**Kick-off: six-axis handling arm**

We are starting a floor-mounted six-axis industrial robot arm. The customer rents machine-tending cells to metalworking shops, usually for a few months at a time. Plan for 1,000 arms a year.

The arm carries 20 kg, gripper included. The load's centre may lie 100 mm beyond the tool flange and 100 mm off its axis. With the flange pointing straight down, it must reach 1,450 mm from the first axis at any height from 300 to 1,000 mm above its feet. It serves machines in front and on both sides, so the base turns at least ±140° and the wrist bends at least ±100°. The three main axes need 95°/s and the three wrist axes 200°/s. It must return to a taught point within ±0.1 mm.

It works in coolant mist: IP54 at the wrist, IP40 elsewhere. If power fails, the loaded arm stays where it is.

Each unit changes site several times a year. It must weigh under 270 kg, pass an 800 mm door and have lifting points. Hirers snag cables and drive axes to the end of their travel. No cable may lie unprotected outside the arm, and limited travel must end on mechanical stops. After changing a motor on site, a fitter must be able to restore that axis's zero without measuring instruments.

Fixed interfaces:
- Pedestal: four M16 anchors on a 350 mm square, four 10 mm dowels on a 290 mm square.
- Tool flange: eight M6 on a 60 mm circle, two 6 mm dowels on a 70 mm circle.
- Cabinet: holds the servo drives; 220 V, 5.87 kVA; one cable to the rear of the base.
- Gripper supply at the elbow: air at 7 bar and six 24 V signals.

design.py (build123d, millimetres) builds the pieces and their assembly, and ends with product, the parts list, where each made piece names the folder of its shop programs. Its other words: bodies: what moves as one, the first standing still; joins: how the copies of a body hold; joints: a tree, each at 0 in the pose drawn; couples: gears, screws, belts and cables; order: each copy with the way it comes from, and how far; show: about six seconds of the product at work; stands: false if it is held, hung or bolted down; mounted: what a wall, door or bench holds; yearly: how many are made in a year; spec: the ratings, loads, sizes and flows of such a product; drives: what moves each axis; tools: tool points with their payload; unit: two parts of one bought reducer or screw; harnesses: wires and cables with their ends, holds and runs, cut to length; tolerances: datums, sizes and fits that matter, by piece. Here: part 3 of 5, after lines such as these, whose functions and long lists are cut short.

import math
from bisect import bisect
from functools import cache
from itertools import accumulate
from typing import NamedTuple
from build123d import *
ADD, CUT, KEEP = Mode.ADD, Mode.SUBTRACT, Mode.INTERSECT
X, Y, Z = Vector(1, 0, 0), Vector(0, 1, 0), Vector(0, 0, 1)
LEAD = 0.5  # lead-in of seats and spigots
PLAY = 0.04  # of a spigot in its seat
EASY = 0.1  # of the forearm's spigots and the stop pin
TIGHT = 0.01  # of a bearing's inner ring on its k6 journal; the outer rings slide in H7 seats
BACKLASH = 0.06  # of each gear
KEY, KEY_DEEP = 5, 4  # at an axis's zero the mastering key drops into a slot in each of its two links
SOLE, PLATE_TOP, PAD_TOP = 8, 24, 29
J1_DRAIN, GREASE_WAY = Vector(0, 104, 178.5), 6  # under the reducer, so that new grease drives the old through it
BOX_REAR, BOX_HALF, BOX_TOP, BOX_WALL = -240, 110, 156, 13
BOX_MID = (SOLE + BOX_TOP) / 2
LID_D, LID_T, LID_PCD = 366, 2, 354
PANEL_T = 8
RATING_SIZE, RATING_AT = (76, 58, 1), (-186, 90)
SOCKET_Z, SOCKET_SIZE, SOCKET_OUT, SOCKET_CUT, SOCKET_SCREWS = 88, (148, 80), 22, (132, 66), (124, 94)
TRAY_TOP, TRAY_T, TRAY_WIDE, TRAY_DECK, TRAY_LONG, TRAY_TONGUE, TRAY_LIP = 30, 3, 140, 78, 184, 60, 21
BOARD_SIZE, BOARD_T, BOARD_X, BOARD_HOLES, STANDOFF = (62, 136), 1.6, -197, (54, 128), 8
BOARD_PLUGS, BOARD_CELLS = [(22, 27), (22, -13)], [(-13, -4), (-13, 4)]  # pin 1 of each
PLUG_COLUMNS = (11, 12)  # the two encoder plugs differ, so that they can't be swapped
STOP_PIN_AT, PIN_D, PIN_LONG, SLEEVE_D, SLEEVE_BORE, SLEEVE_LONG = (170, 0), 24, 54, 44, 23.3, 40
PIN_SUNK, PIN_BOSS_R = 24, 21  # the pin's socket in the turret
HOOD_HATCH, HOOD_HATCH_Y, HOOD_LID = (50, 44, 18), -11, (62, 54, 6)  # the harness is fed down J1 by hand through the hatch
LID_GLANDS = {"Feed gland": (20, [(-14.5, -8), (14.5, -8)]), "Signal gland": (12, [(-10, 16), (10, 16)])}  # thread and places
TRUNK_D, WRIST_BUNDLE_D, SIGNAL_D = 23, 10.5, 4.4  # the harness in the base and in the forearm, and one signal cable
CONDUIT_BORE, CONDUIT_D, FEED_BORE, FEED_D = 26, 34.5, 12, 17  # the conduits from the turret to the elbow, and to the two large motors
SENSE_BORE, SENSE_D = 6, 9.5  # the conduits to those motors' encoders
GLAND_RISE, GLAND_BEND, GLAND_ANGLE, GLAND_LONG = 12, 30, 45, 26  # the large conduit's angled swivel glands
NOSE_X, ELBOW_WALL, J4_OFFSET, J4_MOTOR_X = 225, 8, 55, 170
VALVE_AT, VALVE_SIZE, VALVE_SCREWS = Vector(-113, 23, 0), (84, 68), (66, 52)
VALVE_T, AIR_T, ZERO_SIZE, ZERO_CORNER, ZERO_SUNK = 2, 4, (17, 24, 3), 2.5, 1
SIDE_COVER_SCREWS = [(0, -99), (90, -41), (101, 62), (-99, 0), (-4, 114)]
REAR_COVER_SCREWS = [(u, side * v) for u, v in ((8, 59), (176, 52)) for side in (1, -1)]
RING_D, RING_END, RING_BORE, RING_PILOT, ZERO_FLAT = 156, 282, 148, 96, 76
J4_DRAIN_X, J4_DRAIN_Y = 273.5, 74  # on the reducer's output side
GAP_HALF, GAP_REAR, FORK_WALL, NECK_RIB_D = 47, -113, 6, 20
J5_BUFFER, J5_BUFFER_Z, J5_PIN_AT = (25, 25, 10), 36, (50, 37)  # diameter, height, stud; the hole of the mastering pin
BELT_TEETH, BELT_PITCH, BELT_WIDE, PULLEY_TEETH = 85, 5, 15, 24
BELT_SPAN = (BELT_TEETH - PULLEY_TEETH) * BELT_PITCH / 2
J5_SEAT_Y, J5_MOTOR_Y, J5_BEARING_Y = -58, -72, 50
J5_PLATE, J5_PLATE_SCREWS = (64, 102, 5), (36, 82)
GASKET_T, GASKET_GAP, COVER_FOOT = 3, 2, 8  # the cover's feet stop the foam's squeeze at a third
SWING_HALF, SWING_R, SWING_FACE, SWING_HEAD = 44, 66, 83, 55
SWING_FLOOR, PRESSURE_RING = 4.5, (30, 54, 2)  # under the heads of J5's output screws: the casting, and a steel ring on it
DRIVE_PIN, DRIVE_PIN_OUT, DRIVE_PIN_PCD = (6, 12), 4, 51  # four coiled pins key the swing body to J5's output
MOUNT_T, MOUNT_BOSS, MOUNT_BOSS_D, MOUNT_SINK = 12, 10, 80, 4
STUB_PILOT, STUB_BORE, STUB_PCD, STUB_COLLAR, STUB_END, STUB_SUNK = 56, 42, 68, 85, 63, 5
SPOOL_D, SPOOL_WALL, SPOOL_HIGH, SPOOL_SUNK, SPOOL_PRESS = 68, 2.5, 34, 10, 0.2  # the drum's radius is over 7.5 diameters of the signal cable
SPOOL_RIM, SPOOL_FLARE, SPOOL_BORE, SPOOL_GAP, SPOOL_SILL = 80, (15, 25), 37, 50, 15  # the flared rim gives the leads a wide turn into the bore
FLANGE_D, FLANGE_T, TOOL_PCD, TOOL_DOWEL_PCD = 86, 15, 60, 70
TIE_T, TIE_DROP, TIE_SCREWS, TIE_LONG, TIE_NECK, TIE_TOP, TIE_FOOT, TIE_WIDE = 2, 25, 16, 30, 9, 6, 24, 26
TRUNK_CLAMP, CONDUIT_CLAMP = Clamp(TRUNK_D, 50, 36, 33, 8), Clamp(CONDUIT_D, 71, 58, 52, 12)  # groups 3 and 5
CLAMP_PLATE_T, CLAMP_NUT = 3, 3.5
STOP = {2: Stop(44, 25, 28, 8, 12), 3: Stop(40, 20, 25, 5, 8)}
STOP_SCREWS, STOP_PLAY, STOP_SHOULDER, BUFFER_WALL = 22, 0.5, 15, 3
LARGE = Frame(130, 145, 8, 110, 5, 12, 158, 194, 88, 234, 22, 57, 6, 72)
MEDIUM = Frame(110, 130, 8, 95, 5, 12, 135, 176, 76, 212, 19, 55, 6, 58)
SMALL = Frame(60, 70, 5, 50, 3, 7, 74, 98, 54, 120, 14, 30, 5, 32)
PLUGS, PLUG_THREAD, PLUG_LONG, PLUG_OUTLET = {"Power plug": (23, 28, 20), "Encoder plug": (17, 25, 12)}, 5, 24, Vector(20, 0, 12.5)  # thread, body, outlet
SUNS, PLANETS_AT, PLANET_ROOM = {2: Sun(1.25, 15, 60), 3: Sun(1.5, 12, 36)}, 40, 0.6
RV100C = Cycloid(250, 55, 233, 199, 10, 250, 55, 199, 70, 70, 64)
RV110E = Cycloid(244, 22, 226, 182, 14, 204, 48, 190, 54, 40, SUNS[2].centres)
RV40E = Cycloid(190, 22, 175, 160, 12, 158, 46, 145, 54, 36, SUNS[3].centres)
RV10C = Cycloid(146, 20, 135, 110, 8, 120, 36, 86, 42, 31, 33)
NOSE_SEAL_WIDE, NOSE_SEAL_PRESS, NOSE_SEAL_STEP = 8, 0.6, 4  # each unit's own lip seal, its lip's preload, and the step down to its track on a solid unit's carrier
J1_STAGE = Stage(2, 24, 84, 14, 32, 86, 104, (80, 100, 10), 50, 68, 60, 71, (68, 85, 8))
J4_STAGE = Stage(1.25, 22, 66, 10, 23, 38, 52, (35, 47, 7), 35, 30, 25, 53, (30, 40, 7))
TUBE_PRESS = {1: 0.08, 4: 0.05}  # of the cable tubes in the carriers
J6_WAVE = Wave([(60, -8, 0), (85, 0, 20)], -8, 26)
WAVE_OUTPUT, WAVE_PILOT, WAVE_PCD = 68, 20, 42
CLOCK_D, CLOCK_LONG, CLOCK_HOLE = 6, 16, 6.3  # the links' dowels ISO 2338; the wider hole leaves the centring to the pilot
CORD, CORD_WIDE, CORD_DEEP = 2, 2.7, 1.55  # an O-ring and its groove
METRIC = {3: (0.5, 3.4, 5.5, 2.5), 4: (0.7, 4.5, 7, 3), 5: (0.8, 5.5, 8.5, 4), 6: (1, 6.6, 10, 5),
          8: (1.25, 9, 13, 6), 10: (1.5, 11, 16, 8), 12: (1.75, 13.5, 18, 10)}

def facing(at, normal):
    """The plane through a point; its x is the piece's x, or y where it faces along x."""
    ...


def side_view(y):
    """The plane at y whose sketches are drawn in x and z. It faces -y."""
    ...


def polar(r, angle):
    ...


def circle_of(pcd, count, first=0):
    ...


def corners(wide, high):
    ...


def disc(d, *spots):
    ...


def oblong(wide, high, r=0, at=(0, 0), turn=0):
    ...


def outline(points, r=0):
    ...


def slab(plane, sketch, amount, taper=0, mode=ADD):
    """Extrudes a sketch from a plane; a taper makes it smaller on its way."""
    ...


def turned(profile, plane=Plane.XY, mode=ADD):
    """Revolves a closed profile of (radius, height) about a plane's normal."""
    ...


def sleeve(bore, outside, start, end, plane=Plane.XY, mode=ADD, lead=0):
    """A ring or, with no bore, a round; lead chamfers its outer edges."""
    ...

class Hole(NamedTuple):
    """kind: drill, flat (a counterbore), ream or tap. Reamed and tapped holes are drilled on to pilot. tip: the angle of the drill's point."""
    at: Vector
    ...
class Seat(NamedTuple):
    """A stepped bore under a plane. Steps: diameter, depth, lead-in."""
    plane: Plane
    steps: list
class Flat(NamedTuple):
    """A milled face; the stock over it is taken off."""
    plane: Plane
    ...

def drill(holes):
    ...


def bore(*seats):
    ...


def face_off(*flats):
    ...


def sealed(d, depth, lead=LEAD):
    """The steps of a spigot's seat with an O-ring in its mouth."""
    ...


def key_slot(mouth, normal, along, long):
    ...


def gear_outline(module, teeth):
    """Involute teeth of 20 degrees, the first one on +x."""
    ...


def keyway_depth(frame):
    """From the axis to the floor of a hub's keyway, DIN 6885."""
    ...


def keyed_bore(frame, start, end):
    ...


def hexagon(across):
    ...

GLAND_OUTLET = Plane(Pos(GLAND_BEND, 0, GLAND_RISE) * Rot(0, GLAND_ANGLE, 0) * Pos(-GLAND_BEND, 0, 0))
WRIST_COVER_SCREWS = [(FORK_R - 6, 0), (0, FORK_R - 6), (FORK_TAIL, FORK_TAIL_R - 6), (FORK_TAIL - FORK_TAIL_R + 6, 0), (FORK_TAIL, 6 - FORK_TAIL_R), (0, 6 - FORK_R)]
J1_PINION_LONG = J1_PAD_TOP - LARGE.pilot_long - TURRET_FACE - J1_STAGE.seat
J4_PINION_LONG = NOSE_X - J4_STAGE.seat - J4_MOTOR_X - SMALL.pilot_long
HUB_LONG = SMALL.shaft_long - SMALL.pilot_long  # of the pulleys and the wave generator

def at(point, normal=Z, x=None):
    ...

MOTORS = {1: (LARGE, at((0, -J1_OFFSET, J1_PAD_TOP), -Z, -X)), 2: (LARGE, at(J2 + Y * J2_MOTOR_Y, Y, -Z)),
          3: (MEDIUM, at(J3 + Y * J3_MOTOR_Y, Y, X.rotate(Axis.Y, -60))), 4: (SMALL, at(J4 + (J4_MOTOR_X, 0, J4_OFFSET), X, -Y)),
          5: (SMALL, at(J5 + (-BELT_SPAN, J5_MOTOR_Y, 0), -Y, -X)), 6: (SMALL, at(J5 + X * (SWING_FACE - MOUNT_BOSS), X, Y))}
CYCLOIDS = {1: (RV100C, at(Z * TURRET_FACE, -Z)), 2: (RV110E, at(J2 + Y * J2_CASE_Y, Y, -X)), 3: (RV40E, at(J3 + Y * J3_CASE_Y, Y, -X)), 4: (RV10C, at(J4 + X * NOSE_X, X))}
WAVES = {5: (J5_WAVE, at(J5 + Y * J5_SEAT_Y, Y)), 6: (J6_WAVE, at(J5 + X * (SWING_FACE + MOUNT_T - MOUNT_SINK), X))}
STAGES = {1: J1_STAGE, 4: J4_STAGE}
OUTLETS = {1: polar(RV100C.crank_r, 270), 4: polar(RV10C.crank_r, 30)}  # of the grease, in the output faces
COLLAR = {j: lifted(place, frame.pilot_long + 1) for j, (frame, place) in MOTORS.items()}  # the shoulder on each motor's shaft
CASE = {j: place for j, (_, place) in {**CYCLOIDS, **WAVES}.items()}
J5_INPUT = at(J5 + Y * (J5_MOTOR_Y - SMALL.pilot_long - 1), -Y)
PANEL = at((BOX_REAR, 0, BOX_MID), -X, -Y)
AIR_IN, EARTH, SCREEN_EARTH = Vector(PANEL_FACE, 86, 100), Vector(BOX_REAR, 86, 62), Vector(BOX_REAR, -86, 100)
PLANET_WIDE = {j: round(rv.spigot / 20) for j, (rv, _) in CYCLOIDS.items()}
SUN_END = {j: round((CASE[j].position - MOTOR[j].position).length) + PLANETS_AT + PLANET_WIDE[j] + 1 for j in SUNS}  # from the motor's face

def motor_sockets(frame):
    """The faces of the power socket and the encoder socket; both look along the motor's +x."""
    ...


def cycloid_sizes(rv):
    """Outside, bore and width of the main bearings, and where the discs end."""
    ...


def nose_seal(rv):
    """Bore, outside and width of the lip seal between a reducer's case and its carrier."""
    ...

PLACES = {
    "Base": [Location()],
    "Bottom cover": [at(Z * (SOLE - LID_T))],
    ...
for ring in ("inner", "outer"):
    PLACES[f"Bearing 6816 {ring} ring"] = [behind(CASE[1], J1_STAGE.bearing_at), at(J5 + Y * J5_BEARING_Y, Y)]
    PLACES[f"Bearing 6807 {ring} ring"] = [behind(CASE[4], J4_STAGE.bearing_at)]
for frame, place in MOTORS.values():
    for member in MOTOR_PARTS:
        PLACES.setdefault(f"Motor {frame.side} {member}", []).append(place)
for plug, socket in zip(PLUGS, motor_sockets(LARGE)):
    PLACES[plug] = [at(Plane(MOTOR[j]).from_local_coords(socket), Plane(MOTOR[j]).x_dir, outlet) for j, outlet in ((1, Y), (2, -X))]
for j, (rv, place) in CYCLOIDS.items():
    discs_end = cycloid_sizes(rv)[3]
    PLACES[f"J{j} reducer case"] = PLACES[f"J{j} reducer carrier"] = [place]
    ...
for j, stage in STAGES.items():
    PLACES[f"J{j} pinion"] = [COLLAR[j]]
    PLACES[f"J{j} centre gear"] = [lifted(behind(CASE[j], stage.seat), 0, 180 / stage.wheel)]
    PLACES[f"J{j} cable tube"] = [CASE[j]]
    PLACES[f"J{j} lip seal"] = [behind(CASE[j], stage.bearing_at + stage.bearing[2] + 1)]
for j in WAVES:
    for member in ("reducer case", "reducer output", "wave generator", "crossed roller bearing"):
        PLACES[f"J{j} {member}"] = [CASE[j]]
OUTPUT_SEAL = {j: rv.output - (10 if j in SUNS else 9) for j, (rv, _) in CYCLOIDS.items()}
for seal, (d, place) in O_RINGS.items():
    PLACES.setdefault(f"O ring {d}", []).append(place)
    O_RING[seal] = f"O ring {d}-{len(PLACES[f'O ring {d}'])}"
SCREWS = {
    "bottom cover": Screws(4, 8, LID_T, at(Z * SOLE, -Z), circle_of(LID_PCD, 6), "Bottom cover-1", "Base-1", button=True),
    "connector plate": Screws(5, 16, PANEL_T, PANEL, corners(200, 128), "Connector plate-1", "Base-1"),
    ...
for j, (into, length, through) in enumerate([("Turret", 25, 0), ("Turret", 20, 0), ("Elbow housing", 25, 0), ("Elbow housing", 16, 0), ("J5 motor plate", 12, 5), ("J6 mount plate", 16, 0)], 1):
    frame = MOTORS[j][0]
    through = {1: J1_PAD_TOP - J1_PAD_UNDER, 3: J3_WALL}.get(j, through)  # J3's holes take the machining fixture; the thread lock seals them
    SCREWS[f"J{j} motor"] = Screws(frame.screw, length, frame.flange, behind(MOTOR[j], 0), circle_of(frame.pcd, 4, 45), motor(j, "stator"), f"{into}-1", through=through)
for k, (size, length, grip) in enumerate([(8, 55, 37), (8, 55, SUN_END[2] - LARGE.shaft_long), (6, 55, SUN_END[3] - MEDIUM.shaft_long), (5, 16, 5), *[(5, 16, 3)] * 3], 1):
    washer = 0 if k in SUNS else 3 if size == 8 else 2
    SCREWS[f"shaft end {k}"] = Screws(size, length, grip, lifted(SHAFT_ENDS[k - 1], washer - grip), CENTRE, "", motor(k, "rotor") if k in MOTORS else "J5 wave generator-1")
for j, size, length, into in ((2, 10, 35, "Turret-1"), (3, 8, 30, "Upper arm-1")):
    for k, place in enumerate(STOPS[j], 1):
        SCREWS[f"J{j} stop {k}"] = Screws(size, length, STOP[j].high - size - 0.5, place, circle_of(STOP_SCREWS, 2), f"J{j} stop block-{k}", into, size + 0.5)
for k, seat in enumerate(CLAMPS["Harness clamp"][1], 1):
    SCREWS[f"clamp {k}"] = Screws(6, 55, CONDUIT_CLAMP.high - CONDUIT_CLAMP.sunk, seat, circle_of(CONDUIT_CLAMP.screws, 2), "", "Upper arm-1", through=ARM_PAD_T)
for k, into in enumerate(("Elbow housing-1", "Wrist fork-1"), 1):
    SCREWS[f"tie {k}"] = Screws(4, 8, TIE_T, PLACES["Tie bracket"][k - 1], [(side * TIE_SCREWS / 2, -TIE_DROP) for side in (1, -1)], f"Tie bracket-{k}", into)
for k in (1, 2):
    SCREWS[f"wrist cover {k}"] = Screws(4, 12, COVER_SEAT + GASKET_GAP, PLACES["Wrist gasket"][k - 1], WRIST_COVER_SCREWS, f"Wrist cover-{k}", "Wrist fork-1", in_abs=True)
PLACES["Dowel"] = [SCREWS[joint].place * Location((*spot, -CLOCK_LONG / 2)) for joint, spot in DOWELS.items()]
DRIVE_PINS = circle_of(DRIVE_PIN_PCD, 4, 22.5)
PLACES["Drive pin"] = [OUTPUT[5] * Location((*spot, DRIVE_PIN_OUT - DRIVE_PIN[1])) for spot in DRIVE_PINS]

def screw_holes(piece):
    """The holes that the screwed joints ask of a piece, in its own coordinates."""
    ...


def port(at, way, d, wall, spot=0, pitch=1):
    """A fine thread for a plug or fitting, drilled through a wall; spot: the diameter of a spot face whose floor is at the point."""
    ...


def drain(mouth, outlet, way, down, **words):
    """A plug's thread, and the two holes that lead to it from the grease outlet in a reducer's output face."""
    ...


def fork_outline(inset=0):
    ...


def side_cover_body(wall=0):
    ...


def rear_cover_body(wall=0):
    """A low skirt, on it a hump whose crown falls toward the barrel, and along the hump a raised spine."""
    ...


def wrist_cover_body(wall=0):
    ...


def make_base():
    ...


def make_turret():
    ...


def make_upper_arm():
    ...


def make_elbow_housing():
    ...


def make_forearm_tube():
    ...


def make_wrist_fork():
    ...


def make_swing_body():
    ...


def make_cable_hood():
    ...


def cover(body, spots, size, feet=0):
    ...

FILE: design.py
def make_elbow_side_cover():
    return cover(side_cover_body, SIDE_COVER_SCREWS, 5)


def make_elbow_rear_cover():
    return cover(rear_cover_body, REAR_COVER_SCREWS, 5)


def make_wrist_cover():
    return cover(wrist_cover_body, WRIST_COVER_SCREWS, 4, GASKET_GAP)


# ======== Turned and milled pieces

def pinion_hub(stage):
    """The hub's diameter, a little under the root circle."""
    return stage.module * (stage.pinion - 2.5) // 4 * 4


def pinion(stage, frame, long):
    with BuildPart() as part:
        sleeve(0, pinion_hub(stage), 0, long - stage.wide - 2)
        slab(Plane.XY.offset(long), gear_outline(stage.module, stage.pinion), -stage.wide - 2)
        keyed_bore(frame, 0, long)
    return part.part.clean()


def make_j1_pinion():
    return pinion(J1_STAGE, LARGE, J1_PINION_LONG)


def make_j4_pinion():
    return pinion(J4_STAGE, SMALL, J4_PINION_LONG)


def puller_holes(stage):
    """Two holes in the web of a large gear, for the fixture and for a puller."""
    return [Hole(Vector(*spot, stage.wide), -Z, 6.6, stage.wide + 1) for spot in circle_of(stage.pcd + 34, 2, 90) if stage == J1_STAGE]


def centre_gear(j):
    stage = STAGES[j]
    with BuildPart() as part:
        slab(Plane.XY, gear_outline(stage.module, stage.wheel), stage.wide)
        bore(Seat(facing((0, 0, 0), -Z), [(stage.hub, stage.wide, LEAD)]))
        drill([*screw_holes(f"J{j} centre gear"), *puller_holes(stage)])
    return part.part


def make_j1_centre_gear():
    return centre_gear(1)


def make_j4_centre_gear():
    return centre_gear(4)

def cable_tube_profile(j):
    """The outside from the seal's end: the seal's land, the press fit in the carrier, the collar."""
    stage, rv = STAGES[j], CYCLOIDS[j][0]
    land, fit, end = stage.tube / 2, (rv.bore + TUBE_PRESS[j]) / 2, rv.output_end
    return [(land - 0.6, -stage.tube_end), (land, 2 - stage.tube_end), (land, end - 22), (fit, end - 19), (fit, end - 3), (rv.bore / 2 + 2, end - 3), (rv.bore / 2 + 2, end)]


def cable_tube(j):
    profile, r = cable_tube_profile(j), STAGES[j].tube_bore / 2
    start, end = profile[0][1], profile[-1][1]
    with BuildPart() as part:
        turned([*profile, (r + 1, end), (r, end - 1), (r, start + 1), (r + 1, start)])
    return part.part.clean()


def make_j1_cable_tube():
    return cable_tube(1)


def make_j4_cable_tube():
    return cable_tube(4)


PIN_R = (PIN_D - EASY) / 2
PIN_PROFILE = [(PIN_R - LEAD, -PIN_SUNK), (PIN_R, LEAD - PIN_SUNK), (PIN_R, PIN_LONG - 5), (PIN_D / 2 + 2, PIN_LONG - 5), (PIN_D / 2 + 2, PIN_LONG)]


def make_stop_pin():
    with BuildPart() as part:
        turned([*PIN_PROFILE, (METRIC[12][1] / 2, PIN_LONG), (METRIC[12][1] / 2, -PIN_SUNK)])
    return part.part.clean()


def make_stop_sleeve():
    with BuildPart() as part:
        sleeve(SLEEVE_BORE, SLEEVE_D, 0, SLEEVE_LONG, lead=1)
    return part.part.clean()


RING_FRONT = RING_END - NOSE_X
RING_SEAT = Seat(facing(Z, -Z), [(RING_BORE, RV10C.output_end - 4, 0), (RV10C.output, RV10C.output_end - 1, LEAD), (J4_STAGE.tube_bore + 2, RING_FRONT + 3, 0)])
RING_FLAT = Flat(facing((-ZERO_FLAT, 0, 0), -X), ZERO_SIZE[1] + EASY, 2 * ZERO_SIZE[0] + 4, ZERO_CORNER)
RING_FACET = Flat(facing((1 - RING_D / 2, 0, 0), -X), 40, 2 * RV10C.output_end, 6)  # the flat round the zero mark
RING_DRAIN = Vector(J4_DRAIN_Y, OUTLETS[4][1], J4_DRAIN_X - NOSE_X)
RING_HOLES = [*screw_holes("J4 output ring"), Hole(RING_DRAIN + X * 4, -X, 15, 4, "flat"), *drain(RING_DRAIN, Vector(*OUTLETS[4], RV10C.output_end), -X, Z, tip=118)]


def make_j4_output_ring():
    with BuildPart() as part:
        sleeve(0, RING_D, 1, RING_FRONT, lead=LEAD)
        sleeve(0, RING_PILOT - EASY, RING_FRONT - 1, RING_FRONT + 4, lead=LEAD)
        bore(RING_SEAT)
        face_off(RING_FACET)
        face_off(RING_FLAT)
        drill(RING_HOLES)
    return part.part


STUB_R = (J1_STAGE.bearing[0] + TIGHT) / 2  # the journal of bearing 6816
STUB_PROFILE = [((STUB_PILOT - PLAY) / 2 - LEAD, SWING_HALF - 4), ((STUB_PILOT - PLAY) / 2, SWING_HALF - 4 + LEAD), ((STUB_PILOT - PLAY) / 2, SWING_HALF),
                (STUB_R - LEAD, SWING_HALF), (STUB_R, SWING_HALF + LEAD), (STUB_R, J5_BEARING_Y + 10), (STUB_COLLAR / 2, J5_BEARING_Y + 10), (STUB_COLLAR / 2, STUB_END)]


def make_stub_shaft():
    with BuildPart() as part:
        turned([*STUB_PROFILE, (STUB_BORE / 2 + 1, STUB_END), (STUB_BORE / 2, STUB_END - 1), (STUB_BORE / 2, SWING_HALF - 4)])
        drill(screw_holes("Stub shaft"))
    return part.part


SPOOL_PROFILE = [((STUB_BORE + SPOOL_PRESS) / 2 - LEAD, -SPOOL_SUNK), ((STUB_BORE + SPOOL_PRESS) / 2, LEAD - SPOOL_SUNK), ((STUB_BORE + SPOOL_PRESS) / 2, 0),
                 (SPOOL_D / 2, 0), (SPOOL_D / 2, SPOOL_FLARE[0]), (SPOOL_RIM / 2, SPOOL_FLARE[1]), (SPOOL_RIM / 2, SPOOL_HIGH)]
SPOOL_INSIDE = [*((r - SPOOL_WALL, z) for r, z in SPOOL_PROFILE[:-4:-1]), (SPOOL_D / 2 - SPOOL_WALL, SPOOL_WALL + 1), (SPOOL_BORE / 2 + 2, SPOOL_WALL + 1),
                (SPOOL_BORE / 2, SPOOL_WALL - 1), (SPOOL_BORE / 2, -SPOOL_SUNK)]
SPOOL_WINDOW = Flat(Plane((SPOOL_RIM / 2 - 10, 0, SPOOL_SILL), Y, Z), SPOOL_GAP, 44, 9, SPOOL_HIGH)
SPOOL_TIE = Plane(Rot(Z=-50) * at((SPOOL_RIM / 2, 0, 26), X, Z))
SPOOL_HOLES = [Hole(SPOOL_TIE.origin + Z * side * 4, -SPOOL_TIE.z_dir, 4, 10) for side in (1, -1)]


def make_cable_spool():
    """J6's leads come out of its window, are tied to it, and wind on it as J5 turns."""
    with BuildPart() as part:
        turned([*SPOOL_PROFILE, *SPOOL_INSIDE])
        face_off(SPOOL_WINDOW)
        drill(SPOOL_HOLES)
    return part.part.clean()


MOUNT_SEAT = Seat(facing(Z * MOUNT_T, Z), [(J6_WAVE.case[1][0], MOUNT_SINK, LEAD), (J6_WAVE.case[0][0] + 2 * CORD_WIDE, MOUNT_SINK + CORD_DEEP, 0),
                                           (J6_WAVE.case[0][0] + 0.4, MOUNT_SINK - J6_WAVE.rear + 1, 0), (SMALL.pilot, MOUNT_T + MOUNT_BOSS + 0.5, 0)])
MOUNT_SEAL = Seat(facing(-Z * MOUNT_BOSS, -Z), sealed(SMALL.pilot, 0)[:1])
MOUNT_KEY = key_slot((0, SWING_HEAD - 6, MOUNT_T), Z, Y, 20)


def mount_outline():
    return oblong(2 * SWING_HALF, 2 * SWING_HEAD, 16)


def make_j6_mount_plate():
    with BuildPart() as part:
        slab(Plane.XY, mount_outline(), MOUNT_T)
        sleeve(0, MOUNT_BOSS_D - PLAY, -MOUNT_BOSS, 0)
        bore(MOUNT_SEAT, MOUNT_SEAL)
        face_off(MOUNT_KEY)
        drill(screw_holes("J6 mount plate"))
    return part.part


FLANGE_KEY = key_slot((0, FLANGE_D / 2 + KEY_DEEP / 2, FLANGE_T / 2), Y, Z, FLANGE_T + 6)  # half as deep, over the dowel hole
FLANGE_HOLES = [*screw_holes("Tool flange"), *(Hole(Vector(*spot, FLANGE_T), -Z, 6, FLANGE_T + 2, "tap", 1) for spot in circle_of(TOOL_PCD, 8, 22.5)),
                *(Hole(Vector(*spot, FLANGE_T), -Z, 6, 10, "ream") for spot in circle_of(TOOL_DOWEL_PCD, 2, 90))]


def make_tool_flange():
    with BuildPart() as part:
        sleeve(0, FLANGE_D, 0, FLANGE_T, lead=1)
        bore(Seat(facing(Z * FLANGE_T, Z), [(WAVE_PILOT, FLANGE_T, LEAD)]))
        face_off(FLANGE_KEY)
        drill(FLANGE_HOLES)
    return part.part


def stop_block(j):
    with BuildPart() as part:
        slab(Plane.XY, oblong(STOP[j].long, STOP[j].wide), STOP[j].high)
        drill(screw_holes(f"J{j} stop block"))
    return part.part


def make_j2_stop_block():
    return stop_block(2)


def make_j3_stop_block():
    return stop_block(3)


def buffer_ring(stop):
    with BuildPart() as part:
        slab(Plane.XY, oblong(2 * stop.reach, stop.wide + 2 * BUFFER_WALL, 2 * BUFFER_WALL) - oblong(stop.long, stop.wide), stop.high - stop.sunk)
    return part.part.clean()


def make_j2_buffer():
    return buffer_ring(STOP[2])


def make_j3_buffer():
    return buffer_ring(STOP[3])


# ======== Pieces of sheet

def make_bottom_cover():
    with BuildPart() as part:
        slab(Plane.XY, disc(LID_D), LID_T)
        drill(screw_holes("Bottom cover"))
    return part.part


def on_panel(point):
    return Plane(PANEL).to_local_coords(point)


PANEL_HOLES = [*screw_holes("Connector plate"), *port(on_panel(AIR_IN), -Z, 12, PANEL_T), *(Hole(on_panel(stud), Z, 5, PANEL_T + 1.6, "tap", 0.8) for stud in (EARTH, SCREEN_EARTH))]


def make_connector_plate():
    with BuildPart() as part:
        slab(Plane.XY, oblong(2 * BOX_HALF - 2, BOX_TOP - SOLE, 6), PANEL_T)
        slab(Plane.XY, oblong(*SOCKET_CUT, 4, at=(0, SOCKET_Z - BOX_MID)), PANEL_T, mode=CUT)
        drill(PANEL_HOLES)
    return part.part


def angle_of(long, high, t):
    """The section of a right-angled bend of radius t, its outer corner at the origin."""
    with BuildSketch() as sketch:
        add(outline([(0, 0), (long, 0), (long, t), (t, t), (t, high), (0, high)]))
        fillet(sketch.vertices().sort_by_distance((0, 0))[0], 2 * t)
        fillet(sketch.vertices().sort_by_distance((t, t))[0], t)
    return sketch.sketch


TRAY_HOLES = [*screw_holes("Board tray"), *(Hole(Vector(BOARD_X - BOX_REAR + u, v, TRAY_T), -Z, 3, TRAY_T + 1, "tap", 0.5) for u, v in corners(*BOARD_HOLES))]


def tray_outline(start):
    half = [(start, TRAY_WIDE / 2), (TRAY_DECK, TRAY_WIDE / 2), (TRAY_LONG - 30, TRAY_TONGUE / 2), (TRAY_LONG, TRAY_TONGUE / 2)]
    return outline([*((x, -y) for x, y in half), *half[::-1]])


def make_board_tray():
    with BuildPart() as part:
        slab(side_view(TRAY_WIDE / 2), angle_of(TRAY_LONG, TRAY_LIP + TRAY_T, TRAY_T), TRAY_WIDE)
        slab(Plane.XY, tray_outline(0), TRAY_LIP + TRAY_T, mode=KEEP)
        drill(TRAY_HOLES)
    return part.part


def tie_notches(height):
    """A neck for the tie of a cable along the leg, and a slot for one across it."""
    return Sketch([oblong(10, 3, 1.5, at=(0, height - 8)).face(), *(oblong(16, 8, 2, at=(side * TIE_WIDE / 2, height)).face() for side in (1, -1))])


def make_tie_bracket():
    with BuildPart() as part:
        slab(Plane((TIE_WIDE / 2, -TIE_TOP, 0), -Y, -X), angle_of(TIE_FOOT, TIE_LONG, TIE_T), TIE_WIDE)
        slab(side_view(0), tie_notches(TIE_LONG - TIE_NECK), TIE_TOP + TIE_T, mode=CUT)
        drill(screw_holes("Tie bracket"))
    return part.part


def make_valve_plate():
    with BuildPart() as part:
        slab(Plane.XY, oblong(*VALVE_SIZE, 7), VALVE_T)
        slab(Plane.XY, oblong(VALVE_SIZE[0], 32, 6, at=(-VALVE_SIZE[0] / 2, 0)), VALVE_T, mode=CUT)
        slab(Plane.XY, disc(4.5, (14, 10), (14, -10)), VALVE_T, mode=CUT)  # for the user's valve
        drill(screw_holes("Valve plate"))
    return part.part


AIR_PLATE_HOLES = [*screw_holes("Air plate"), *port(Z * AIR_T, -Z, 12, AIR_T)]


def make_air_plate():
    with BuildPart() as part:
        slab(Plane.XY, disc(35), AIR_T)
        drill(AIR_PLATE_HOLES)
    return part.part


LID_HOLES = [*screw_holes("Hood lid"), *(hole for d, spots in LID_GLANDS.values() for spot in spots for hole in port((*spot, HOOD_LID[2]), -Z, d, HOOD_LID[2], pitch=1.5))]


def make_hood_lid():
    with BuildPart() as part:
        slab(Plane.XY, oblong(*HOOD_LID[:2], 6), HOOD_LID[2])
        drill(LID_HOLES)
    return part.part


def make_rating_plate():
    with BuildPart() as part:
        slab(Plane.XY, oblong(*RATING_SIZE[:2], 4), RATING_SIZE[2])
    return part.part.clean()


def make_zero_plate():
    with BuildPart() as part:
        slab(Plane.XY, oblong(*ZERO_SIZE[:2], ZERO_CORNER), ZERO_SIZE[2])
        slab(Plane.XY, oblong(ZERO_SIZE[0] + 1, KEY, at=(ZERO_SIZE[0] / 2, 0)), ZERO_SIZE[2], mode=CUT)
    return part.part.clean()


def make_wrist_gasket():
    with BuildPart() as part:
        slab(Plane.XY, fork_outline(), GASKET_T)
        slab(Plane.XY, fork_outline(FORK_WALL - 1) - disc(15, *WRIST_COVER_SCREWS), GASKET_T, mode=CUT)
        slab(Plane.XY, disc(COVER_FOOT, *WRIST_COVER_SCREWS), GASKET_T, mode=CUT)
    return part.part.clean()


def make_j5_motor_plate():
    with BuildPart() as part:
        slab(Plane.XY, oblong(*J5_PLATE[:2], 8), J5_PLATE[2])
        sleeve(0, SMALL.pilot + 0.3, 0, J5_PLATE[2], mode=CUT)
        for spot in corners(*J5_PLATE_SCREWS):  # slots tension the belt
            slab(Plane.XY, oblong(11.5, 5.5, 2.75, at=spot), J5_PLATE[2], mode=CUT)
        drill(screw_holes("J5 motor plate"))
    return part.part


def make_j5_pressure_ring():
    with BuildPart() as part:
        sleeve(*PRESSURE_RING[:2], 0, PRESSURE_RING[2])
        drill(screw_holes("J5 pressure ring"))
    return part.part


def make_encoder_board():
    with BuildPart() as part:
        slab(Plane.XY, oblong(*BOARD_SIZE), BOARD_T)
        slab(Plane.XY, disc(3.2, *corners(*BOARD_HOLES)), BOARD_T, mode=CUT)
        slab(Plane.XY, disc(3, *((x + 4.3, y - peg) for (x, y), columns in zip(BOARD_PLUGS, PLUG_COLUMNS) for peg in (2.15, 3 * columns - 5.15))), BOARD_T, mode=CUT)  # pegs of Micro-Fit 43045
        slab(Plane.XY, disc(2.6, *((x + u * y / abs(y), y + v * y / abs(y)) for x, y in BOARD_CELLS for u, v in ((-6, 2.8), (6, 49.2)))), BOARD_T, mode=CUT)  # pegs of Keystone 2460
    return part.part.clean()


# ======== Bought units

def motor_section(frame, ribbed):
    side, notch = frame.side, polar(frame.pcd / 2, 45)[0] - METRIC[frame.screw][2] / 2 - 1.5
    with BuildSketch() as sketch:
        Rectangle(side, side)
        with Locations(*corners(2 * notch + side, 2 * notch + side)):
            RectangleRounded(side, side, METRIC[frame.screw][2] / 2 + 1.5, mode=CUT)
        if ribbed:
            with PolarLocations(side / 2, 3, start_angle=90, angular_range=270):
                with GridLocations(0, side / 12, 1, 7):
                    Rectangle(5, side / 24, mode=CUT)
    return sketch.sketch


def make_motor_stator(frame):
    power = motor_sockets(frame)[0]
    with BuildPart() as part:
        slab(Plane.XY, oblong(frame.side, frame.side, frame.side / 9), -frame.flange)
        slab(Plane.XY.offset(-frame.flange), motor_section(frame, frame != SMALL), frame.flange - frame.stator_end)
        sleeve(0, frame.pilot - PLAY, -1, frame.pilot_long, lead=LEAD)
        if frame == LARGE:
            slab(facing(power, X), oblong(40, 40, 4), frame.side / 2 - power.X)
            sleeve(0, PLUGS["Power plug"][0], 0, PLUG_THREAD, facing(power, X))
        else:
            slab(facing(power, X), oblong(20, 16, 2), frame.side / 2 - power.X)
        sleeve(0, frame.rotor + 1, -frame.flange - 4, 6 - frame.stator_end, mode=CUT)
        sleeve(0, frame.shaft + 4.1, frame.pilot_long, -frame.stator_end, mode=CUT)
        drill(screw_holes(f"Motor {frame.side} stator"))
    return part.part


def keyed_shaft(frame, plane=Plane.XY):
    sleeve(0, frame.shaft - 0.02, 0, frame.shaft_long, plane, lead=LEAD)
    reach = keyway_depth(frame) - 0.3
    slab(plane.offset(frame.pilot_long + 4), oblong(reach, frame.key - 0.02, at=(reach / 2, 0)), frame.shaft_long - frame.pilot_long - 7)


def make_motor_rotor(frame):
    with BuildPart() as part:
        sleeve(0, frame.shaft + 4, frame.pilot_long + 1, -frame.brake_end - 8)
        sleeve(0, frame.rotor, -frame.flange - 4.1, 6.1 - frame.stator_end)
        sleeve(0, frame.rotor, -frame.stator_end - 0.5, -frame.stator_end - 5)  # the brake's disc
        keyed_shaft(frame)
        drill(screw_holes(f"Motor {frame.side} rotor"))
    return part.part


def make_motor_brake(frame):
    with BuildPart() as part:
        slab(Plane.XY.offset(-frame.stator_end), motor_section(frame, frame == LARGE), frame.stator_end - frame.brake_end + 10)
        slab(Plane.XY.offset(-frame.brake_end), motor_section(frame, False), 10)
        if frame == LARGE:  # the sunk heads of the tie screws
            for spot in corners(frame.side - 22, frame.side - 62):
                sleeve(8.5, 11, 0, 4, facing((*spot, -frame.brake_end), Z), CUT)
                slab(facing((*spot, -frame.brake_end), Z), hexagon(4), 3, mode=CUT)
        sleeve(0, frame.rotor + 2, -frame.stator_end, -frame.stator_end - 5.3, mode=CUT)
        sleeve(0, frame.shaft + 5, -frame.stator_end, -frame.brake_end, mode=CUT)
    return part.part.clean()


def make_motor_encoder(frame):
    mouth = motor_sockets(frame)[1]
    with BuildPart() as part:
        sleeve(0, frame.cap - 16 * (frame == LARGE), -frame.brake_end, -frame.cap_end, lead=2)
        if frame == LARGE:
            with BuildSketch(Plane.XY.offset(-frame.brake_end)):  # cooling ribs
                with GridLocations(0, 7, 1, 7):
                    Rectangle(frame.cap, 3)
                with GridLocations(7, 0, 7, 1):
                    Rectangle(3, frame.cap)
            extrude(amount=frame.brake_end - frame.cap_end + 5)
            slab(facing(mouth, X), oblong(34, 32, 4), -34)
            sleeve(0, PLUGS["Encoder plug"][0], 0, PLUG_THREAD, facing(mouth, X))
            slab(Plane.XY.offset(-frame.brake_end), disc(10, *circle_of(frame.cap - 8, 4, 45)), -10)
        else:  # the lead runs forward under a rail to its socket
            slab(facing((20, 0, -frame.brake_end - 8), X), oblong(16, 14, 2), mouth.X - 20)
            slab(facing((mouth.X, 0, (mouth.Z - frame.brake_end) / 2), X), oblong(16, frame.brake_end + mouth.Z + 14, 2), frame.side / 2 - mouth.X)
        sleeve(0, frame.shaft + 5, -frame.brake_end, -frame.brake_end - 9, mode=CUT)
    return part.part.clean()


def make_plug(thread, body, outlet):
    with BuildPart() as part:
        sleeve(0, body, 0, PLUG_LONG, lead=1)
        sleeve(0, outlet, -PLUG_OUTLET.X, 0, facing(PLUG_OUTLET, X), lead=LEAD)
        sleeve(0, thread, 0, PLUG_THREAD + 1, mode=CUT)
    return part.part.clean()


def make_cycloid_case(j):
    rv = CYCLOIDS[j][0]
    race, journal, wide, discs_end = cycloid_sizes(rv)
    with BuildPart() as part:
        sleeve(0, rv.outside, 0, rv.flange, lead=LEAD)
        sleeve(0, rv.spigot - PLAY, -rv.spigot_long, 1, lead=LEAD)
        if j == 1:
            sleeve(rv.outside - 1, rv.outside + 1, rv.flange - 10, rv.flange - 9, mode=CUT)  # the seam of the seal's carrier
        else:
            sleeve(0, rv.nose, 1, rv.nose_end, lead=1)
        sleeve(0, race, -wide, discs_end + wide, mode=CUT)
        sleeve(race - wide, race, 0, discs_end)  # the pin ring
        sleeve(0, journal + 1, -rv.spigot_long, rv.nose_end, mode=CUT)
        sleeve(0, nose_seal(rv)[1], discs_end + wide + 0.5 if j in SUNS else rv.nose_end - NOSE_SEAL_WIDE, rv.nose_end, mode=CUT)
        drill(screw_holes(f"J{j} reducer case"))
    return part.part


def make_cycloid_carrier(j):
    rv = CYCLOIDS[j][0]
    _, journal, wide, discs_end = cycloid_sizes(rv)
    cranks = circle_of(2 * rv.crank_r, 3, 30)
    with BuildPart() as part:
        sleeve(rv.bore, journal, -rv.spigot_long, 0)
        slab(Plane.XY, disc(rv.crank_r / 2, *circle_of(2 * rv.crank_r, 3, 90)), discs_end)
        sleeve(rv.bore, journal, discs_end, rv.output_end - 1)
        if j in SUNS:
            sleeve(rv.bore, nose_seal(rv)[0], discs_end + wide + 1, rv.output_end - 1, lead=LEAD)
        sleeve(rv.bore, rv.output - PLAY, rv.nose_end + 0.5, rv.output_end, lead=LEAD)
        slab(Plane.XY.offset(-rv.spigot_long), disc(wide, *cranks), rv.spigot_long + PLANETS_AT * (j in SUNS), mode=CUT)
        sleeve(OUTPUT_SEAL[j], OUTPUT_SEAL[j] + 2 * CORD_WIDE, rv.output_end - CORD_DEEP, rv.output_end, mode=CUT)
        if j in SUNS:  # the planets' pockets, between the three groups of screws
            slab(Plane.XY.offset(PLANETS_AT - PLANET_ROOM), disc(SUNS[j].module * (SUNS[j].planet + 2) + 2 * PLANET_ROOM, *cranks), rv.output_end, mode=CUT)
        else:
            bore(Seat(Plane.XY.offset(rv.output_end), [(rv.bore + 5, 3, 0), (rv.bore, 5, LEAD)]))
            outlet = facing(OUTLETS[j], Z)  # grease passes a crank's bearing to the output face
            sleeve(0, 2 * wide + 4, discs_end, discs_end + 2, outlet, CUT)
            sleeve(0, GREASE_WAY, discs_end, rv.output_end, outlet, CUT)
        drill(screw_holes(f"J{j} reducer carrier"))
    return part.part


def sun_d(j):
    return STAGES[j].tube + 14 if j in STAGES else SUNS[j].module * SUNS[j].teeth


def make_cycloid_input(j):
    rv, frame = CYCLOIDS[j][0], MOTORS[j][0]
    with BuildPart() as part:
        if j in STAGES:
            stage, planets = STAGES[j], rv.spigot_long + 2 + PLANET_WIDE[j]
            steps = [(sun_d(j), rv.spigot_long + 0.1, planets), (stage.pcd + stage.wide, planets, stage.seat), (stage.hub - PLAY, stage.seat, stage.bearing_at),
                     (stage.bearing[0] + TIGHT, stage.bearing_at, stage.bearing_at + stage.bearing[2])]
            for d, start, end in steps:
                sleeve(stage.tube + 1.5, d, -start, -end)
            chamfer(part.edges().group_by(Axis.Z)[0].sort_by(SortBy.RADIUS)[-1], LEAD)
            drill(screw_holes(f"J{j} reducer input"))
        else:  # a keyed hub, and ahead of the shaft's end the sun; sun and planets stand at their pitch circles
            sleeve(0, rv.bore - 4, frame.pilot_long + 1, frame.shaft_long + 10, lead=1)
            sleeve(0, sun_d(j), frame.shaft_long, SUN_END[j], lead=LEAD)
            keyed_bore(frame, 0, frame.shaft_long + 1)
            sleeve(0, METRIC[SCREWS[f"shaft end {j}"].size][1], 0, SUN_END[j], mode=CUT)
    return part.part.clean()


def make_main_bearing(j):
    race, journal, wide, _ = cycloid_sizes(CYCLOIDS[j][0])
    with BuildPart() as part:
        sleeve(journal + 0.06, race, 0, min(wide, CYCLOIDS[j][0].spigot_long), lead=LEAD)
    return part.part.clean()


def make_crankshaft(j):
    rv = CYCLOIDS[j][0]
    _, _, wide, discs_end = cycloid_sizes(rv)
    planet = PLANETS_AT if j in SUNS else -rv.spigot_long - 1 - PLANET_WIDE[j]
    with BuildPart() as part:
        sleeve(0, 2 * rv.crank_r - sun_d(j) - 2 * BACKLASH, planet, planet + PLANET_WIDE[j])
        sleeve(0, wide, planet + 1, 1)
        sleeve(0, 2 * wide, 0, discs_end)
    return part.part.clean()


def make_cycloid_disc(j):
    rv = CYCLOIDS[j][0]
    race, _, wide, discs_end = cycloid_sizes(rv)
    with BuildPart() as part:
        sleeve(rv.bore + 3, race - wide - 1, 0.2, discs_end / 2 - 0.2)
        slab(Plane.XY, disc(2 * wide, *circle_of(2 * rv.crank_r, 3, 30)), discs_end, mode=CUT)
        slab(Plane.XY, disc(rv.crank_r / 2 + 3, *circle_of(2 * rv.crank_r, 3, 90)), discs_end, mode=CUT)
    return part.part.clean()


def make_wave_case(j):
    wave = WAVES[j][0]
    with BuildPart() as part:
        for d, start, end in wave.case:
            sleeve(0, d - PLAY, start, end)
        chamfer(part.edges().sort_by(Axis.Z)[-1], LEAD)
        sleeve(0, 56, wave.rear + 2 * (j == 5), wave.output_end, mode=CUT)  # J6's is open at the rear, where the wave generator comes in on the motor's shaft
        sleeve(0, WAVE_OUTPUT + 4, wave.output_end - 12, wave.output_end, mode=CUT)
        sleeve(0, 24.1, wave.rear, wave.output_end, mode=CUT)
        drill(screw_holes(f"J{j} reducer case"))
    return part.part


def make_crossed_roller_bearing(j):
    wave = WAVES[j][0]
    with BuildPart() as part:
        sleeve(WAVE_OUTPUT - 7.94, WAVE_OUTPUT + 4, wave.output_end - 12, wave.case[-1][2])
    return part.part.clean()


def make_wave_output(j):
    wave = WAVES[j][0]
    with BuildPart() as part:
        sleeve(53, 55, wave.rear + 2.1, wave.output_end - 12)  # the flexspline
        sleeve(0, WAVE_OUTPUT - 8, wave.output_end - 12, wave.output_end)
        sleeve(0, WAVE_OUTPUT, wave.case[-1][2] + 0.05, wave.output_end)
        sleeve(0, WAVE_PILOT - PLAY, wave.output_end - 1, wave.output_end + 4, lead=LEAD)
        sleeve(0, 26, wave.output_end - 12, wave.output_end - 4, mode=CUT)
        drill([hole._replace(depth=12, pilot=12.1) for hole in screw_holes(f"J{j} reducer output")])
        if j == 5:
            slab(Plane.XY.offset(wave.output_end), disc(DRIVE_PIN[0], *DRIVE_PINS), DRIVE_PIN_OUT - DRIVE_PIN[1], mode=CUT)
    return part.part


def make_wave_generator(j):
    wave = WAVES[j][0]
    collar = Plane(CASE[j].inverse() * (J5_INPUT if j == 5 else COLLAR[6]))
    with BuildPart() as part:
        sleeve(0, 52.8, wave.rear + 2.1, wave.rear + 12)
        if j == 5:
            sleeve(0, 24, collar.origin.Z, wave.rear + 3)
            keyed_shaft(SMALL, collar.offset(-SMALL.pilot_long - 1))
            drill(screw_holes("J5 wave generator"))
        else:
            sleeve(0, 24, 0, HUB_LONG, collar)
            keyed_bore(SMALL, collar.origin.Z, wave.output_end)
    return part.part.clean()


def make_bearing_ring(size, ring):
    inside, outside, wide = size
    with BuildPart() as part:
        if ring == "inner":
            sleeve(inside, inside + wide / 2, 0, wide)
            sleeve(inside + wide / 3, outside, 0.3 * wide, 0.7 * wide, mode=CUT)  # the raceway
        else:
            sleeve(outside - wide / 2, outside, 0, wide, lead=0.3)
            sleeve(inside + wide / 2 + 0.1, outside - 1, 0.3, wide - 0.3)
            sleeve(inside + wide / 3 + 0.04, outside - 1, 0.3 * wide + 0.04, 0.7 * wide - 0.04)  # the row of balls
    return part.part.clean()


def make_lip_seal(size, press=0):
    inside, outside, wide = size[0] / 2, size[1] / 2, size[2]
    with BuildPart() as part:
        turned([(outside, 0), (outside, wide), (inside + 1, wide), (inside - press, 2), (inside + 1, 1), (inside + 2, 1), (inside + 2.5, wide - 2), (outside - 1.5, wide - 2), (outside - 1.5, 0)])
    return part.part.clean()


def make_o_ring(d):
    with BuildPart() as part:
        Torus((d + CORD) / 2, CORD / 2)
    return part.part.clean()


PULLEY_D, BELT_BACK = PULLEY_TEETH * BELT_PITCH / math.pi - 1.14, 1.9  # 5MGT


def make_pulley():
    start = HUB_LONG - BELT_WIDE - 3.5
    with BuildPart() as part:
        sleeve(0, PULLEY_D, start, HUB_LONG - 1.5)
        slab(Plane.XY.offset(start), disc(3.2, *circle_of(PULLEY_D - 1, PULLEY_TEETH)), BELT_WIDE + 2, mode=CUT)
        for z in (start - 1.5, HUB_LONG - 1.5):
            sleeve(0, 43, z, z + 1.5)
        sleeve(0, 26, 0, start)
        keyed_bore(SMALL, 0, HUB_LONG)
    return part.part.clean()


def make_timing_belt():
    with BuildPart() as part:  # without its teeth
        for d, mode in ((PULLEY_D + 2 * BELT_BACK, ADD), (PULLEY_D, CUT)):
            slab(Plane.XY, oblong(BELT_SPAN + d, d, d / 2, at=(-BELT_SPAN / 2, 0)), BELT_WIDE, mode=mode)
    return part.part.clean()


def make_screw(size, length, button):
    _, _, head, key = METRIC[size]
    r, tip = size / 2, min(0.6, 0.12 * size)
    top = [(0.95 * size, 0), (0.95 * size, 0.08 * size), (0.86 * size, 0.22 * size), (0.4 * size, 0.55 * size)] if button else [(head / 2, 0), (head / 2, 0.9 * size), (head / 2 - 0.09 * size, size)]
    with BuildPart() as part:
        turned([(0, -length), (r - tip, -length), (r, tip - length), (r, 0), *top, (0, top[-1][1])])
        slab(Plane.XY.offset(top[-1][1]), hexagon(key - 0.5 * button), -0.55 * top[-1][1], mode=CUT)
    return part.part.clean()


def make_dowel():
    with BuildPart() as part:
        sleeve(0, CLOCK_D, 0, CLOCK_LONG, lead=LEAD)
    return part.part.clean()


def make_drive_pin():
    with BuildPart() as part:
        sleeve(DRIVE_PIN[0] / 2, DRIVE_PIN[0], 0, DRIVE_PIN[1], lead=LEAD)
    return part.part.clean()


def make_washer(inside, outside, t):
    with BuildPart() as part:
        sleeve(inside, outside, 0, t)
    return part.part.clean()


def make_screw_plug():
    with BuildPart() as part:
        turned([(0, -8), (5, -8), (5, 0), (7, 0), (7, 2.5), (6.5, 3), (0, 3)])
        slab(Plane.XY.offset(3), hexagon(5), -5, mode=CUT)
    return part.part.clean()


def make_j5_buffer():
    d, high, stud = J5_BUFFER
    with BuildPart() as part:
        sleeve(0, d, 0, high, lead=LEAD)
        sleeve(0, 6, -stud, 1, lead=LEAD)
    return part.part.clean()


def make_air_fitting():
    with BuildPart() as part:
        sleeve(0, 12, -20, 12, lead=LEAD)
        slab(Plane.XY, hexagon(14), 5)
        sleeve(0, 6, -20, 12, mode=CUT)
    return part.part.clean()


GLAND_THREAD = {12: 6, 20: 6, 25: 10, 32: 10}  # the length of each size's thread


def make_gland(thread, bundle):
    with BuildPart() as part:
        sleeve(0, thread, -GLAND_THREAD[thread], 22, lead=1)
        slab(Plane.XY, hexagon(thread + 4), 5)
        slab(Plane.XY.offset(8), hexagon(thread + 4), 10)
        sleeve(0, bundle, 8, 22, mode=CUT)
        sleeve(0, thread - 6, -10, 8, mode=CUT)
    return part.part.clean()

def make_angled_gland(thread):
    """The conduit's end turns in the outlet; the wires pass loosely."""
    bend = Plane.XY.offset(GLAND_RISE) * (disc(thread + 2) - disc(CONDUIT_BORE))
    with BuildPart() as part:
        sleeve(0, thread, -GLAND_THREAD[thread], 1, lead=1)
        slab(Plane.XY, hexagon(thread + 4), GLAND_RISE)
        sleeve(0, CONDUIT_BORE, -GLAND_THREAD[thread], GLAND_RISE, mode=CUT)
        revolve(bend, Axis((GLAND_BEND, 0, GLAND_RISE), Y), GLAND_ANGLE)
        sleeve(CONDUIT_BORE, CONDUIT_D + 7.5, 0, GLAND_LONG, GLAND_OUTLET, lead=1)
        sleeve(0, CONDUIT_D, 3, GLAND_LONG, GLAND_OUTLET, CUT)
    return part.part.clean()


def make_clamp(clamp):
    r, half, spots = clamp.bore / 2, clamp.wide / 2, circle_of(clamp.screws, 2)
    with BuildPart() as part:
        slab(Plane.XY, oblong(clamp.long, clamp.wide, 4), clamp.high / 2)
        turned([(0, -half), (r + 0.5, -half), (r, 3 - half), (r, half - 3), (r + 0.5, half), (0, half)], facing((0, 0, 0), Y), CUT)
        slab(Plane.XY, disc(METRIC[6][1], *spots), clamp.high / 2, mode=CUT)
        slab(Plane.XY.offset(clamp.high / 2), disc(METRIC[6][2] + 1, *spots), -clamp.sunk, mode=CUT)
    return part.part.clean()


def make_clamp_plate():
    spots = circle_of(TRUNK_CLAMP.screws, 2)
    with BuildPart() as part:
        slab(Plane.XY, oblong(TRUNK_CLAMP.long, TRUNK_CLAMP.wide, 4), CLAMP_PLATE_T)
        slab(Plane.XY, disc(METRIC[6][2], *spots), -CLAMP_NUT)
        slab(Plane.XY.offset(-CLAMP_NUT), disc(6, *spots), CLAMP_NUT + CLAMP_PLATE_T, mode=CUT)
    return part.part.clean()


INSERT_BACK, INSERT_APART = 14, 32  # the socket's two inserts, behind its flange
# Their contacts. The lower, for power: ten of 40 A in pairs, then thirty of 16 A in threes. The upper, for signals: 39 of 16 A
CONTACTS = {-1: [*((10 * (k // 2) - 46, 12 * (k % 2) - 6) for k in range(10)), *((5 * (k // 3) + 3, 5 * (k % 3 - 1)) for k in range(30))],
            1: [(5 * (k // 3 - 6), 5 * (k % 3 - 1)) for k in range(39)]}


def make_heavy_duty_socket():
    with BuildPart() as part:
        slab(Plane.XY, oblong(SOCKET_SCREWS[0] + 14, SOCKET_SCREWS[1] + 12, 5), 4)
        slab(Plane.XY, oblong(*SOCKET_SIZE, 5), SOCKET_OUT)
        slab(Plane.XY.offset(SOCKET_OUT), oblong(*SOCKET_CUT, 3), -3, mode=CUT)
        for side in (1, -1):
            middle = side * INSERT_APART / 2
            slab(Plane.XY.offset(-INSERT_BACK), oblong(104, 28, 2, at=(0, middle)), INSERT_BACK + SOCKET_OUT - 1)
            for d, contacts in ((5 if side < 0 else 2.5, CONTACTS[side][:10]), (2.5, CONTACTS[side][10:])):
                slab(Plane.XY.offset(SOCKET_OUT), disc(d, *((u, middle + v) for u, v in contacts)), -8, mode=CUT)
            sleeve(0, 7, 0, 3, facing((side * SOCKET_SIZE[0] / 2, -12, 14), X * side))  # the hood's levers catch here
        drill(screw_holes("Heavy-duty socket"))
    return part.part


def make_user_socket():
    with BuildPart() as part:
        slab(Plane.XY, oblong(27, 27, 3), 3)
        sleeve(0, 16, -20, 0)
        sleeve(14, 19, 3, 11, lead=LEAD)
        drill(screw_holes("User socket"))
    return part.part


def make_standoff():
    with BuildPart() as part:
        slab(Plane.XY, hexagon(5.5), STANDOFF)
        sleeve(0, 3, -5, 0)
        sleeve(0, 3, 2, STANDOFF, mode=CUT)
    return part.part.clean()


def make_earth_stud():
    with BuildPart() as part:
        sleeve(0, 5, -7, 14, lead=LEAD)
        slab(Plane.XY, hexagon(10), 4)
        slab(Plane.XY.offset(5), hexagon(8), 4)
    return part.part.clean()


# ======== Assembly

def placed(name, piece):
    return [place * piece for place in PLACES[name]]


if __name__ == "__main__":
    assembly = Compound(children=[
        *placed("Base", make_base()),  # Base
        *placed("Bottom cover", make_bottom_cover()),  # Bottom cover
        *placed("Connector plate", make_connector_plate()),  # Connector plate
        *placed("Rating plate", make_rating_plate()),  # Rating plate
        *placed("Heavy-duty socket", make_heavy_duty_socket()),  # Heavy-duty socket
        *placed("Earth stud", make_earth_stud()),  # Earth stud
        *placed("Board tray", make_board_tray()),  # Board tray
        *placed("Standoff", make_standoff()),  # Standoff
        *placed("Encoder board", make_encoder_board()),  # Encoder board
        *placed("Trunk clamp", make_clamp(TRUNK_CLAMP)),  # Trunk clamp
        *placed("Clamp plate", make_clamp_plate()),  # Clamp plate
        *placed("Harness clamp", make_clamp(CONDUIT_CLAMP)),  # Harness clamp
        *placed("Turret", make_turret()),  # Turret
        *placed("Cable hood", make_cable_hood()),  # Cable hood
        *placed("Hood lid", make_hood_lid()),  # Hood lid
        *placed("Feed gland", make_gland(20, FEED_D)),  # Feed gland
        *placed("Signal gland", make_gland(12, SENSE_D)),  # Signal gland
        *placed("Stop pin", make_stop_pin()),  # Stop pin
        *placed("Stop sleeve", make_stop_sleeve()),  # Stop sleeve
        *placed("J2 stop block", make_j2_stop_block()),  # J2 stop block
        *placed("J3 stop block", make_j3_stop_block()),  # J3 stop block
        *placed("J2 buffer", make_j2_buffer()),  # J2 buffer
        *placed("J3 buffer", make_j3_buffer()),  # J3 buffer
        *placed("Upper arm", make_upper_arm()),  # Upper arm
        *placed("Elbow housing", make_elbow_housing()),  # Elbow housing
        *placed("Elbow side cover", make_elbow_side_cover()),  # Elbow side cover
        *placed("Elbow rear cover", make_elbow_rear_cover()),  # Elbow rear cover
        *placed("Valve plate", make_valve_plate()),  # Valve plate
        *placed("Air plate", make_air_plate()),  # Air plate
        *placed("Air fitting", make_air_fitting()),  # Air fitting
        *placed("User socket", make_user_socket()),  # User socket
        *placed("Cable gland", make_angled_gland(32)),  # Cable gland
        *placed("Wrist gland", make_gland(25, WRIST_BUNDLE_D)),  # Wrist gland
        *placed("J5 buffer", make_j5_buffer()),  # J5 buffer
        *placed("Blanking screw", make_screw(6, 6, True)),  # Blanking screw
        *placed("Zero plate", make_zero_plate()),  # Zero plate
        *placed("Zero pointer", make_zero_plate()),  # Zero pointer
        *placed("Grease plug", make_screw_plug()),  # Grease plug
        *placed("J4 output ring", make_j4_output_ring()),  # J4 output ring
        *placed("Forearm tube", make_forearm_tube()),  # Forearm tube
        *placed("Wrist fork", make_wrist_fork()),  # Wrist fork
        *placed("Wrist gasket", make_wrist_gasket()),  # Wrist gasket
        *placed("Wrist cover", make_wrist_cover()),  # Wrist cover
        *placed("Tie bracket", make_tie_bracket()),  # Tie bracket
        *placed("J5 motor plate", make_j5_motor_plate()),  # J5 motor plate
        *placed("Pulley", make_pulley()),  # Pulley
        *placed("Timing belt", make_timing_belt()),  # Timing belt
        *placed("Swing body", make_swing_body()),  # Swing body
        *placed("J5 pressure ring", make_j5_pressure_ring()),  # J5 pressure ring
        *placed("Drive pin", make_drive_pin()),  # Drive pin
        *placed("Stub shaft", make_stub_shaft()),  # Stub shaft
        *placed("Cable spool", make_cable_spool()),  # Cable spool
        *placed("J6 mount plate", make_j6_mount_plate()),  # J6 mount plate
        *placed("Tool flange", make_tool_flange()),  # Tool flange
        *placed("Washer M8", make_washer(9, 28, 3)),  # Washer M8
        *placed("Washer M5", make_washer(5.5, 18, 2)),  # Washer M5
        *placed("Bearing 6816 inner ring", make_bearing_ring(J1_STAGE.bearing, "inner")),  # Bearing 6816 inner ring
        *placed("Bearing 6807 inner ring", make_bearing_ring(J4_STAGE.bearing, "inner")),  # Bearing 6807 inner ring
        *placed("Bearing 6816 outer ring", make_bearing_ring(J1_STAGE.bearing, "outer")),  # Bearing 6816 outer ring
        *placed("Bearing 6807 outer ring", make_bearing_ring(J4_STAGE.bearing, "outer")),  # Bearing 6807 outer ring
        *placed("Motor 130 stator", make_motor_stator(LARGE)),  # Motor 130 stator
        *placed("Motor 130 rotor", make_motor_rotor(LARGE)),  # Motor 130 rotor
        *placed("Motor 130 brake", make_motor_brake(LARGE)),  # Motor 130 brake
        *placed("Motor 130 encoder", make_motor_encoder(LARGE)),  # Motor 130 encoder
        *placed("Motor 110 stator", make_motor_stator(MEDIUM)),  # Motor 110 stator
        *placed("Motor 110 rotor", make_motor_rotor(MEDIUM)),  # Motor 110 rotor
        *placed("Motor 110 brake", make_motor_brake(MEDIUM)),  # Motor 110 brake
        *placed("Motor 110 encoder", make_motor_encoder(MEDIUM)),  # Motor 110 encoder
        *placed("Motor 60 stator", make_motor_stator(SMALL)),  # Motor 60 stator
        *placed("Motor 60 rotor", make_motor_rotor(SMALL)),  # Motor 60 rotor
        *placed("Motor 60 brake", make_motor_brake(SMALL)),  # Motor 60 brake
        *placed("Motor 60 encoder", make_motor_encoder(SMALL)),  # Motor 60 encoder
        *placed("Power plug", make_plug(*PLUGS["Power plug"])),  # Power plug
        *placed("Encoder plug", make_plug(*PLUGS["Encoder plug"])),  # Encoder plug
        *placed("J1 reducer case", make_cycloid_case(1)),  # J1 reducer case
        *placed("J1 reducer carrier", make_cycloid_carrier(1)),  # J1 reducer carrier
        *placed("J1 reducer input", make_cycloid_input(1)),  # J1 reducer input
        *placed("J1 reducer seal", make_lip_seal(nose_seal(RV100C), NOSE_SEAL_PRESS)),  # J1 reducer seal
        *placed("J1 main bearing", make_main_bearing(1)),  # J1 main bearing
        *placed("J1 crankshaft", make_crankshaft(1)),  # J1 crankshaft
        *placed("J1 cycloid disc", make_cycloid_disc(1)),  # J1 cycloid disc
        *placed("J2 reducer case", make_cycloid_case(2)),  # J2 reducer case
        *placed("J2 reducer carrier", make_cycloid_carrier(2)),  # J2 reducer carrier
        *placed("J2 reducer input", make_cycloid_input(2)),  # J2 reducer input
        *placed("J2 reducer seal", make_lip_seal(nose_seal(RV110E), NOSE_SEAL_PRESS)),  # J2 reducer seal
        *placed("J2 main bearing", make_main_bearing(2)),  # J2 main bearing
        *placed("J2 crankshaft", make_crankshaft(2)),  # J2 crankshaft
        *placed("J2 cycloid disc", make_cycloid_disc(2)),  # J2 cycloid disc
        *placed("J3 reducer case", make_cycloid_case(3)),  # J3 reducer case
        *placed("J3 reducer carrier", make_cycloid_carrier(3)),  # J3 reducer carrier
        *placed("J3 reducer input", make_cycloid_input(3)),  # J3 reducer input
        *placed("J3 reducer seal", make_lip_seal(nose_seal(RV40E), NOSE_SEAL_PRESS)),  # J3 reducer seal
        *placed("J3 main bearing", make_main_bearing(3)),  # J3 main bearing
        *placed("J3 crankshaft", make_crankshaft(3)),  # J3 crankshaft
        *placed("J3 cycloid disc", make_cycloid_disc(3)),  # J3 cycloid disc
        *placed("J4 reducer case", make_cycloid_case(4)),  # J4 reducer case
        *placed("J4 reducer carrier", make_cycloid_carrier(4)),  # J4 reducer carrier
        *placed("J4 reducer input", make_cycloid_input(4)),  # J4 reducer input
        *placed("J4 reducer seal", make_lip_seal(nose_seal(RV10C), NOSE_SEAL_PRESS)),  # J4 reducer seal
        *placed("J4 main bearing", make_main_bearing(4)),  # J4 main bearing
        *placed("J4 crankshaft", make_crankshaft(4)),  # J4 crankshaft
        *placed("J4 cycloid disc", make_cycloid_disc(4)),  # J4 cycloid disc
        *placed("J1 pinion", make_j1_pinion()),  # J1 pinion
        *placed("J1 centre gear", make_j1_centre_gear()),  # J1 centre gear
        *placed("J1 cable tube", make_j1_cable_tube()),  # J1 cable tube
        *placed("J1 lip seal", make_lip_seal(J1_STAGE.seal)),  # J1 lip seal
        *placed("J4 pinion", make_j4_pinion()),  # J4 pinion
        *placed("J4 centre gear", make_j4_centre_gear()),  # J4 centre gear
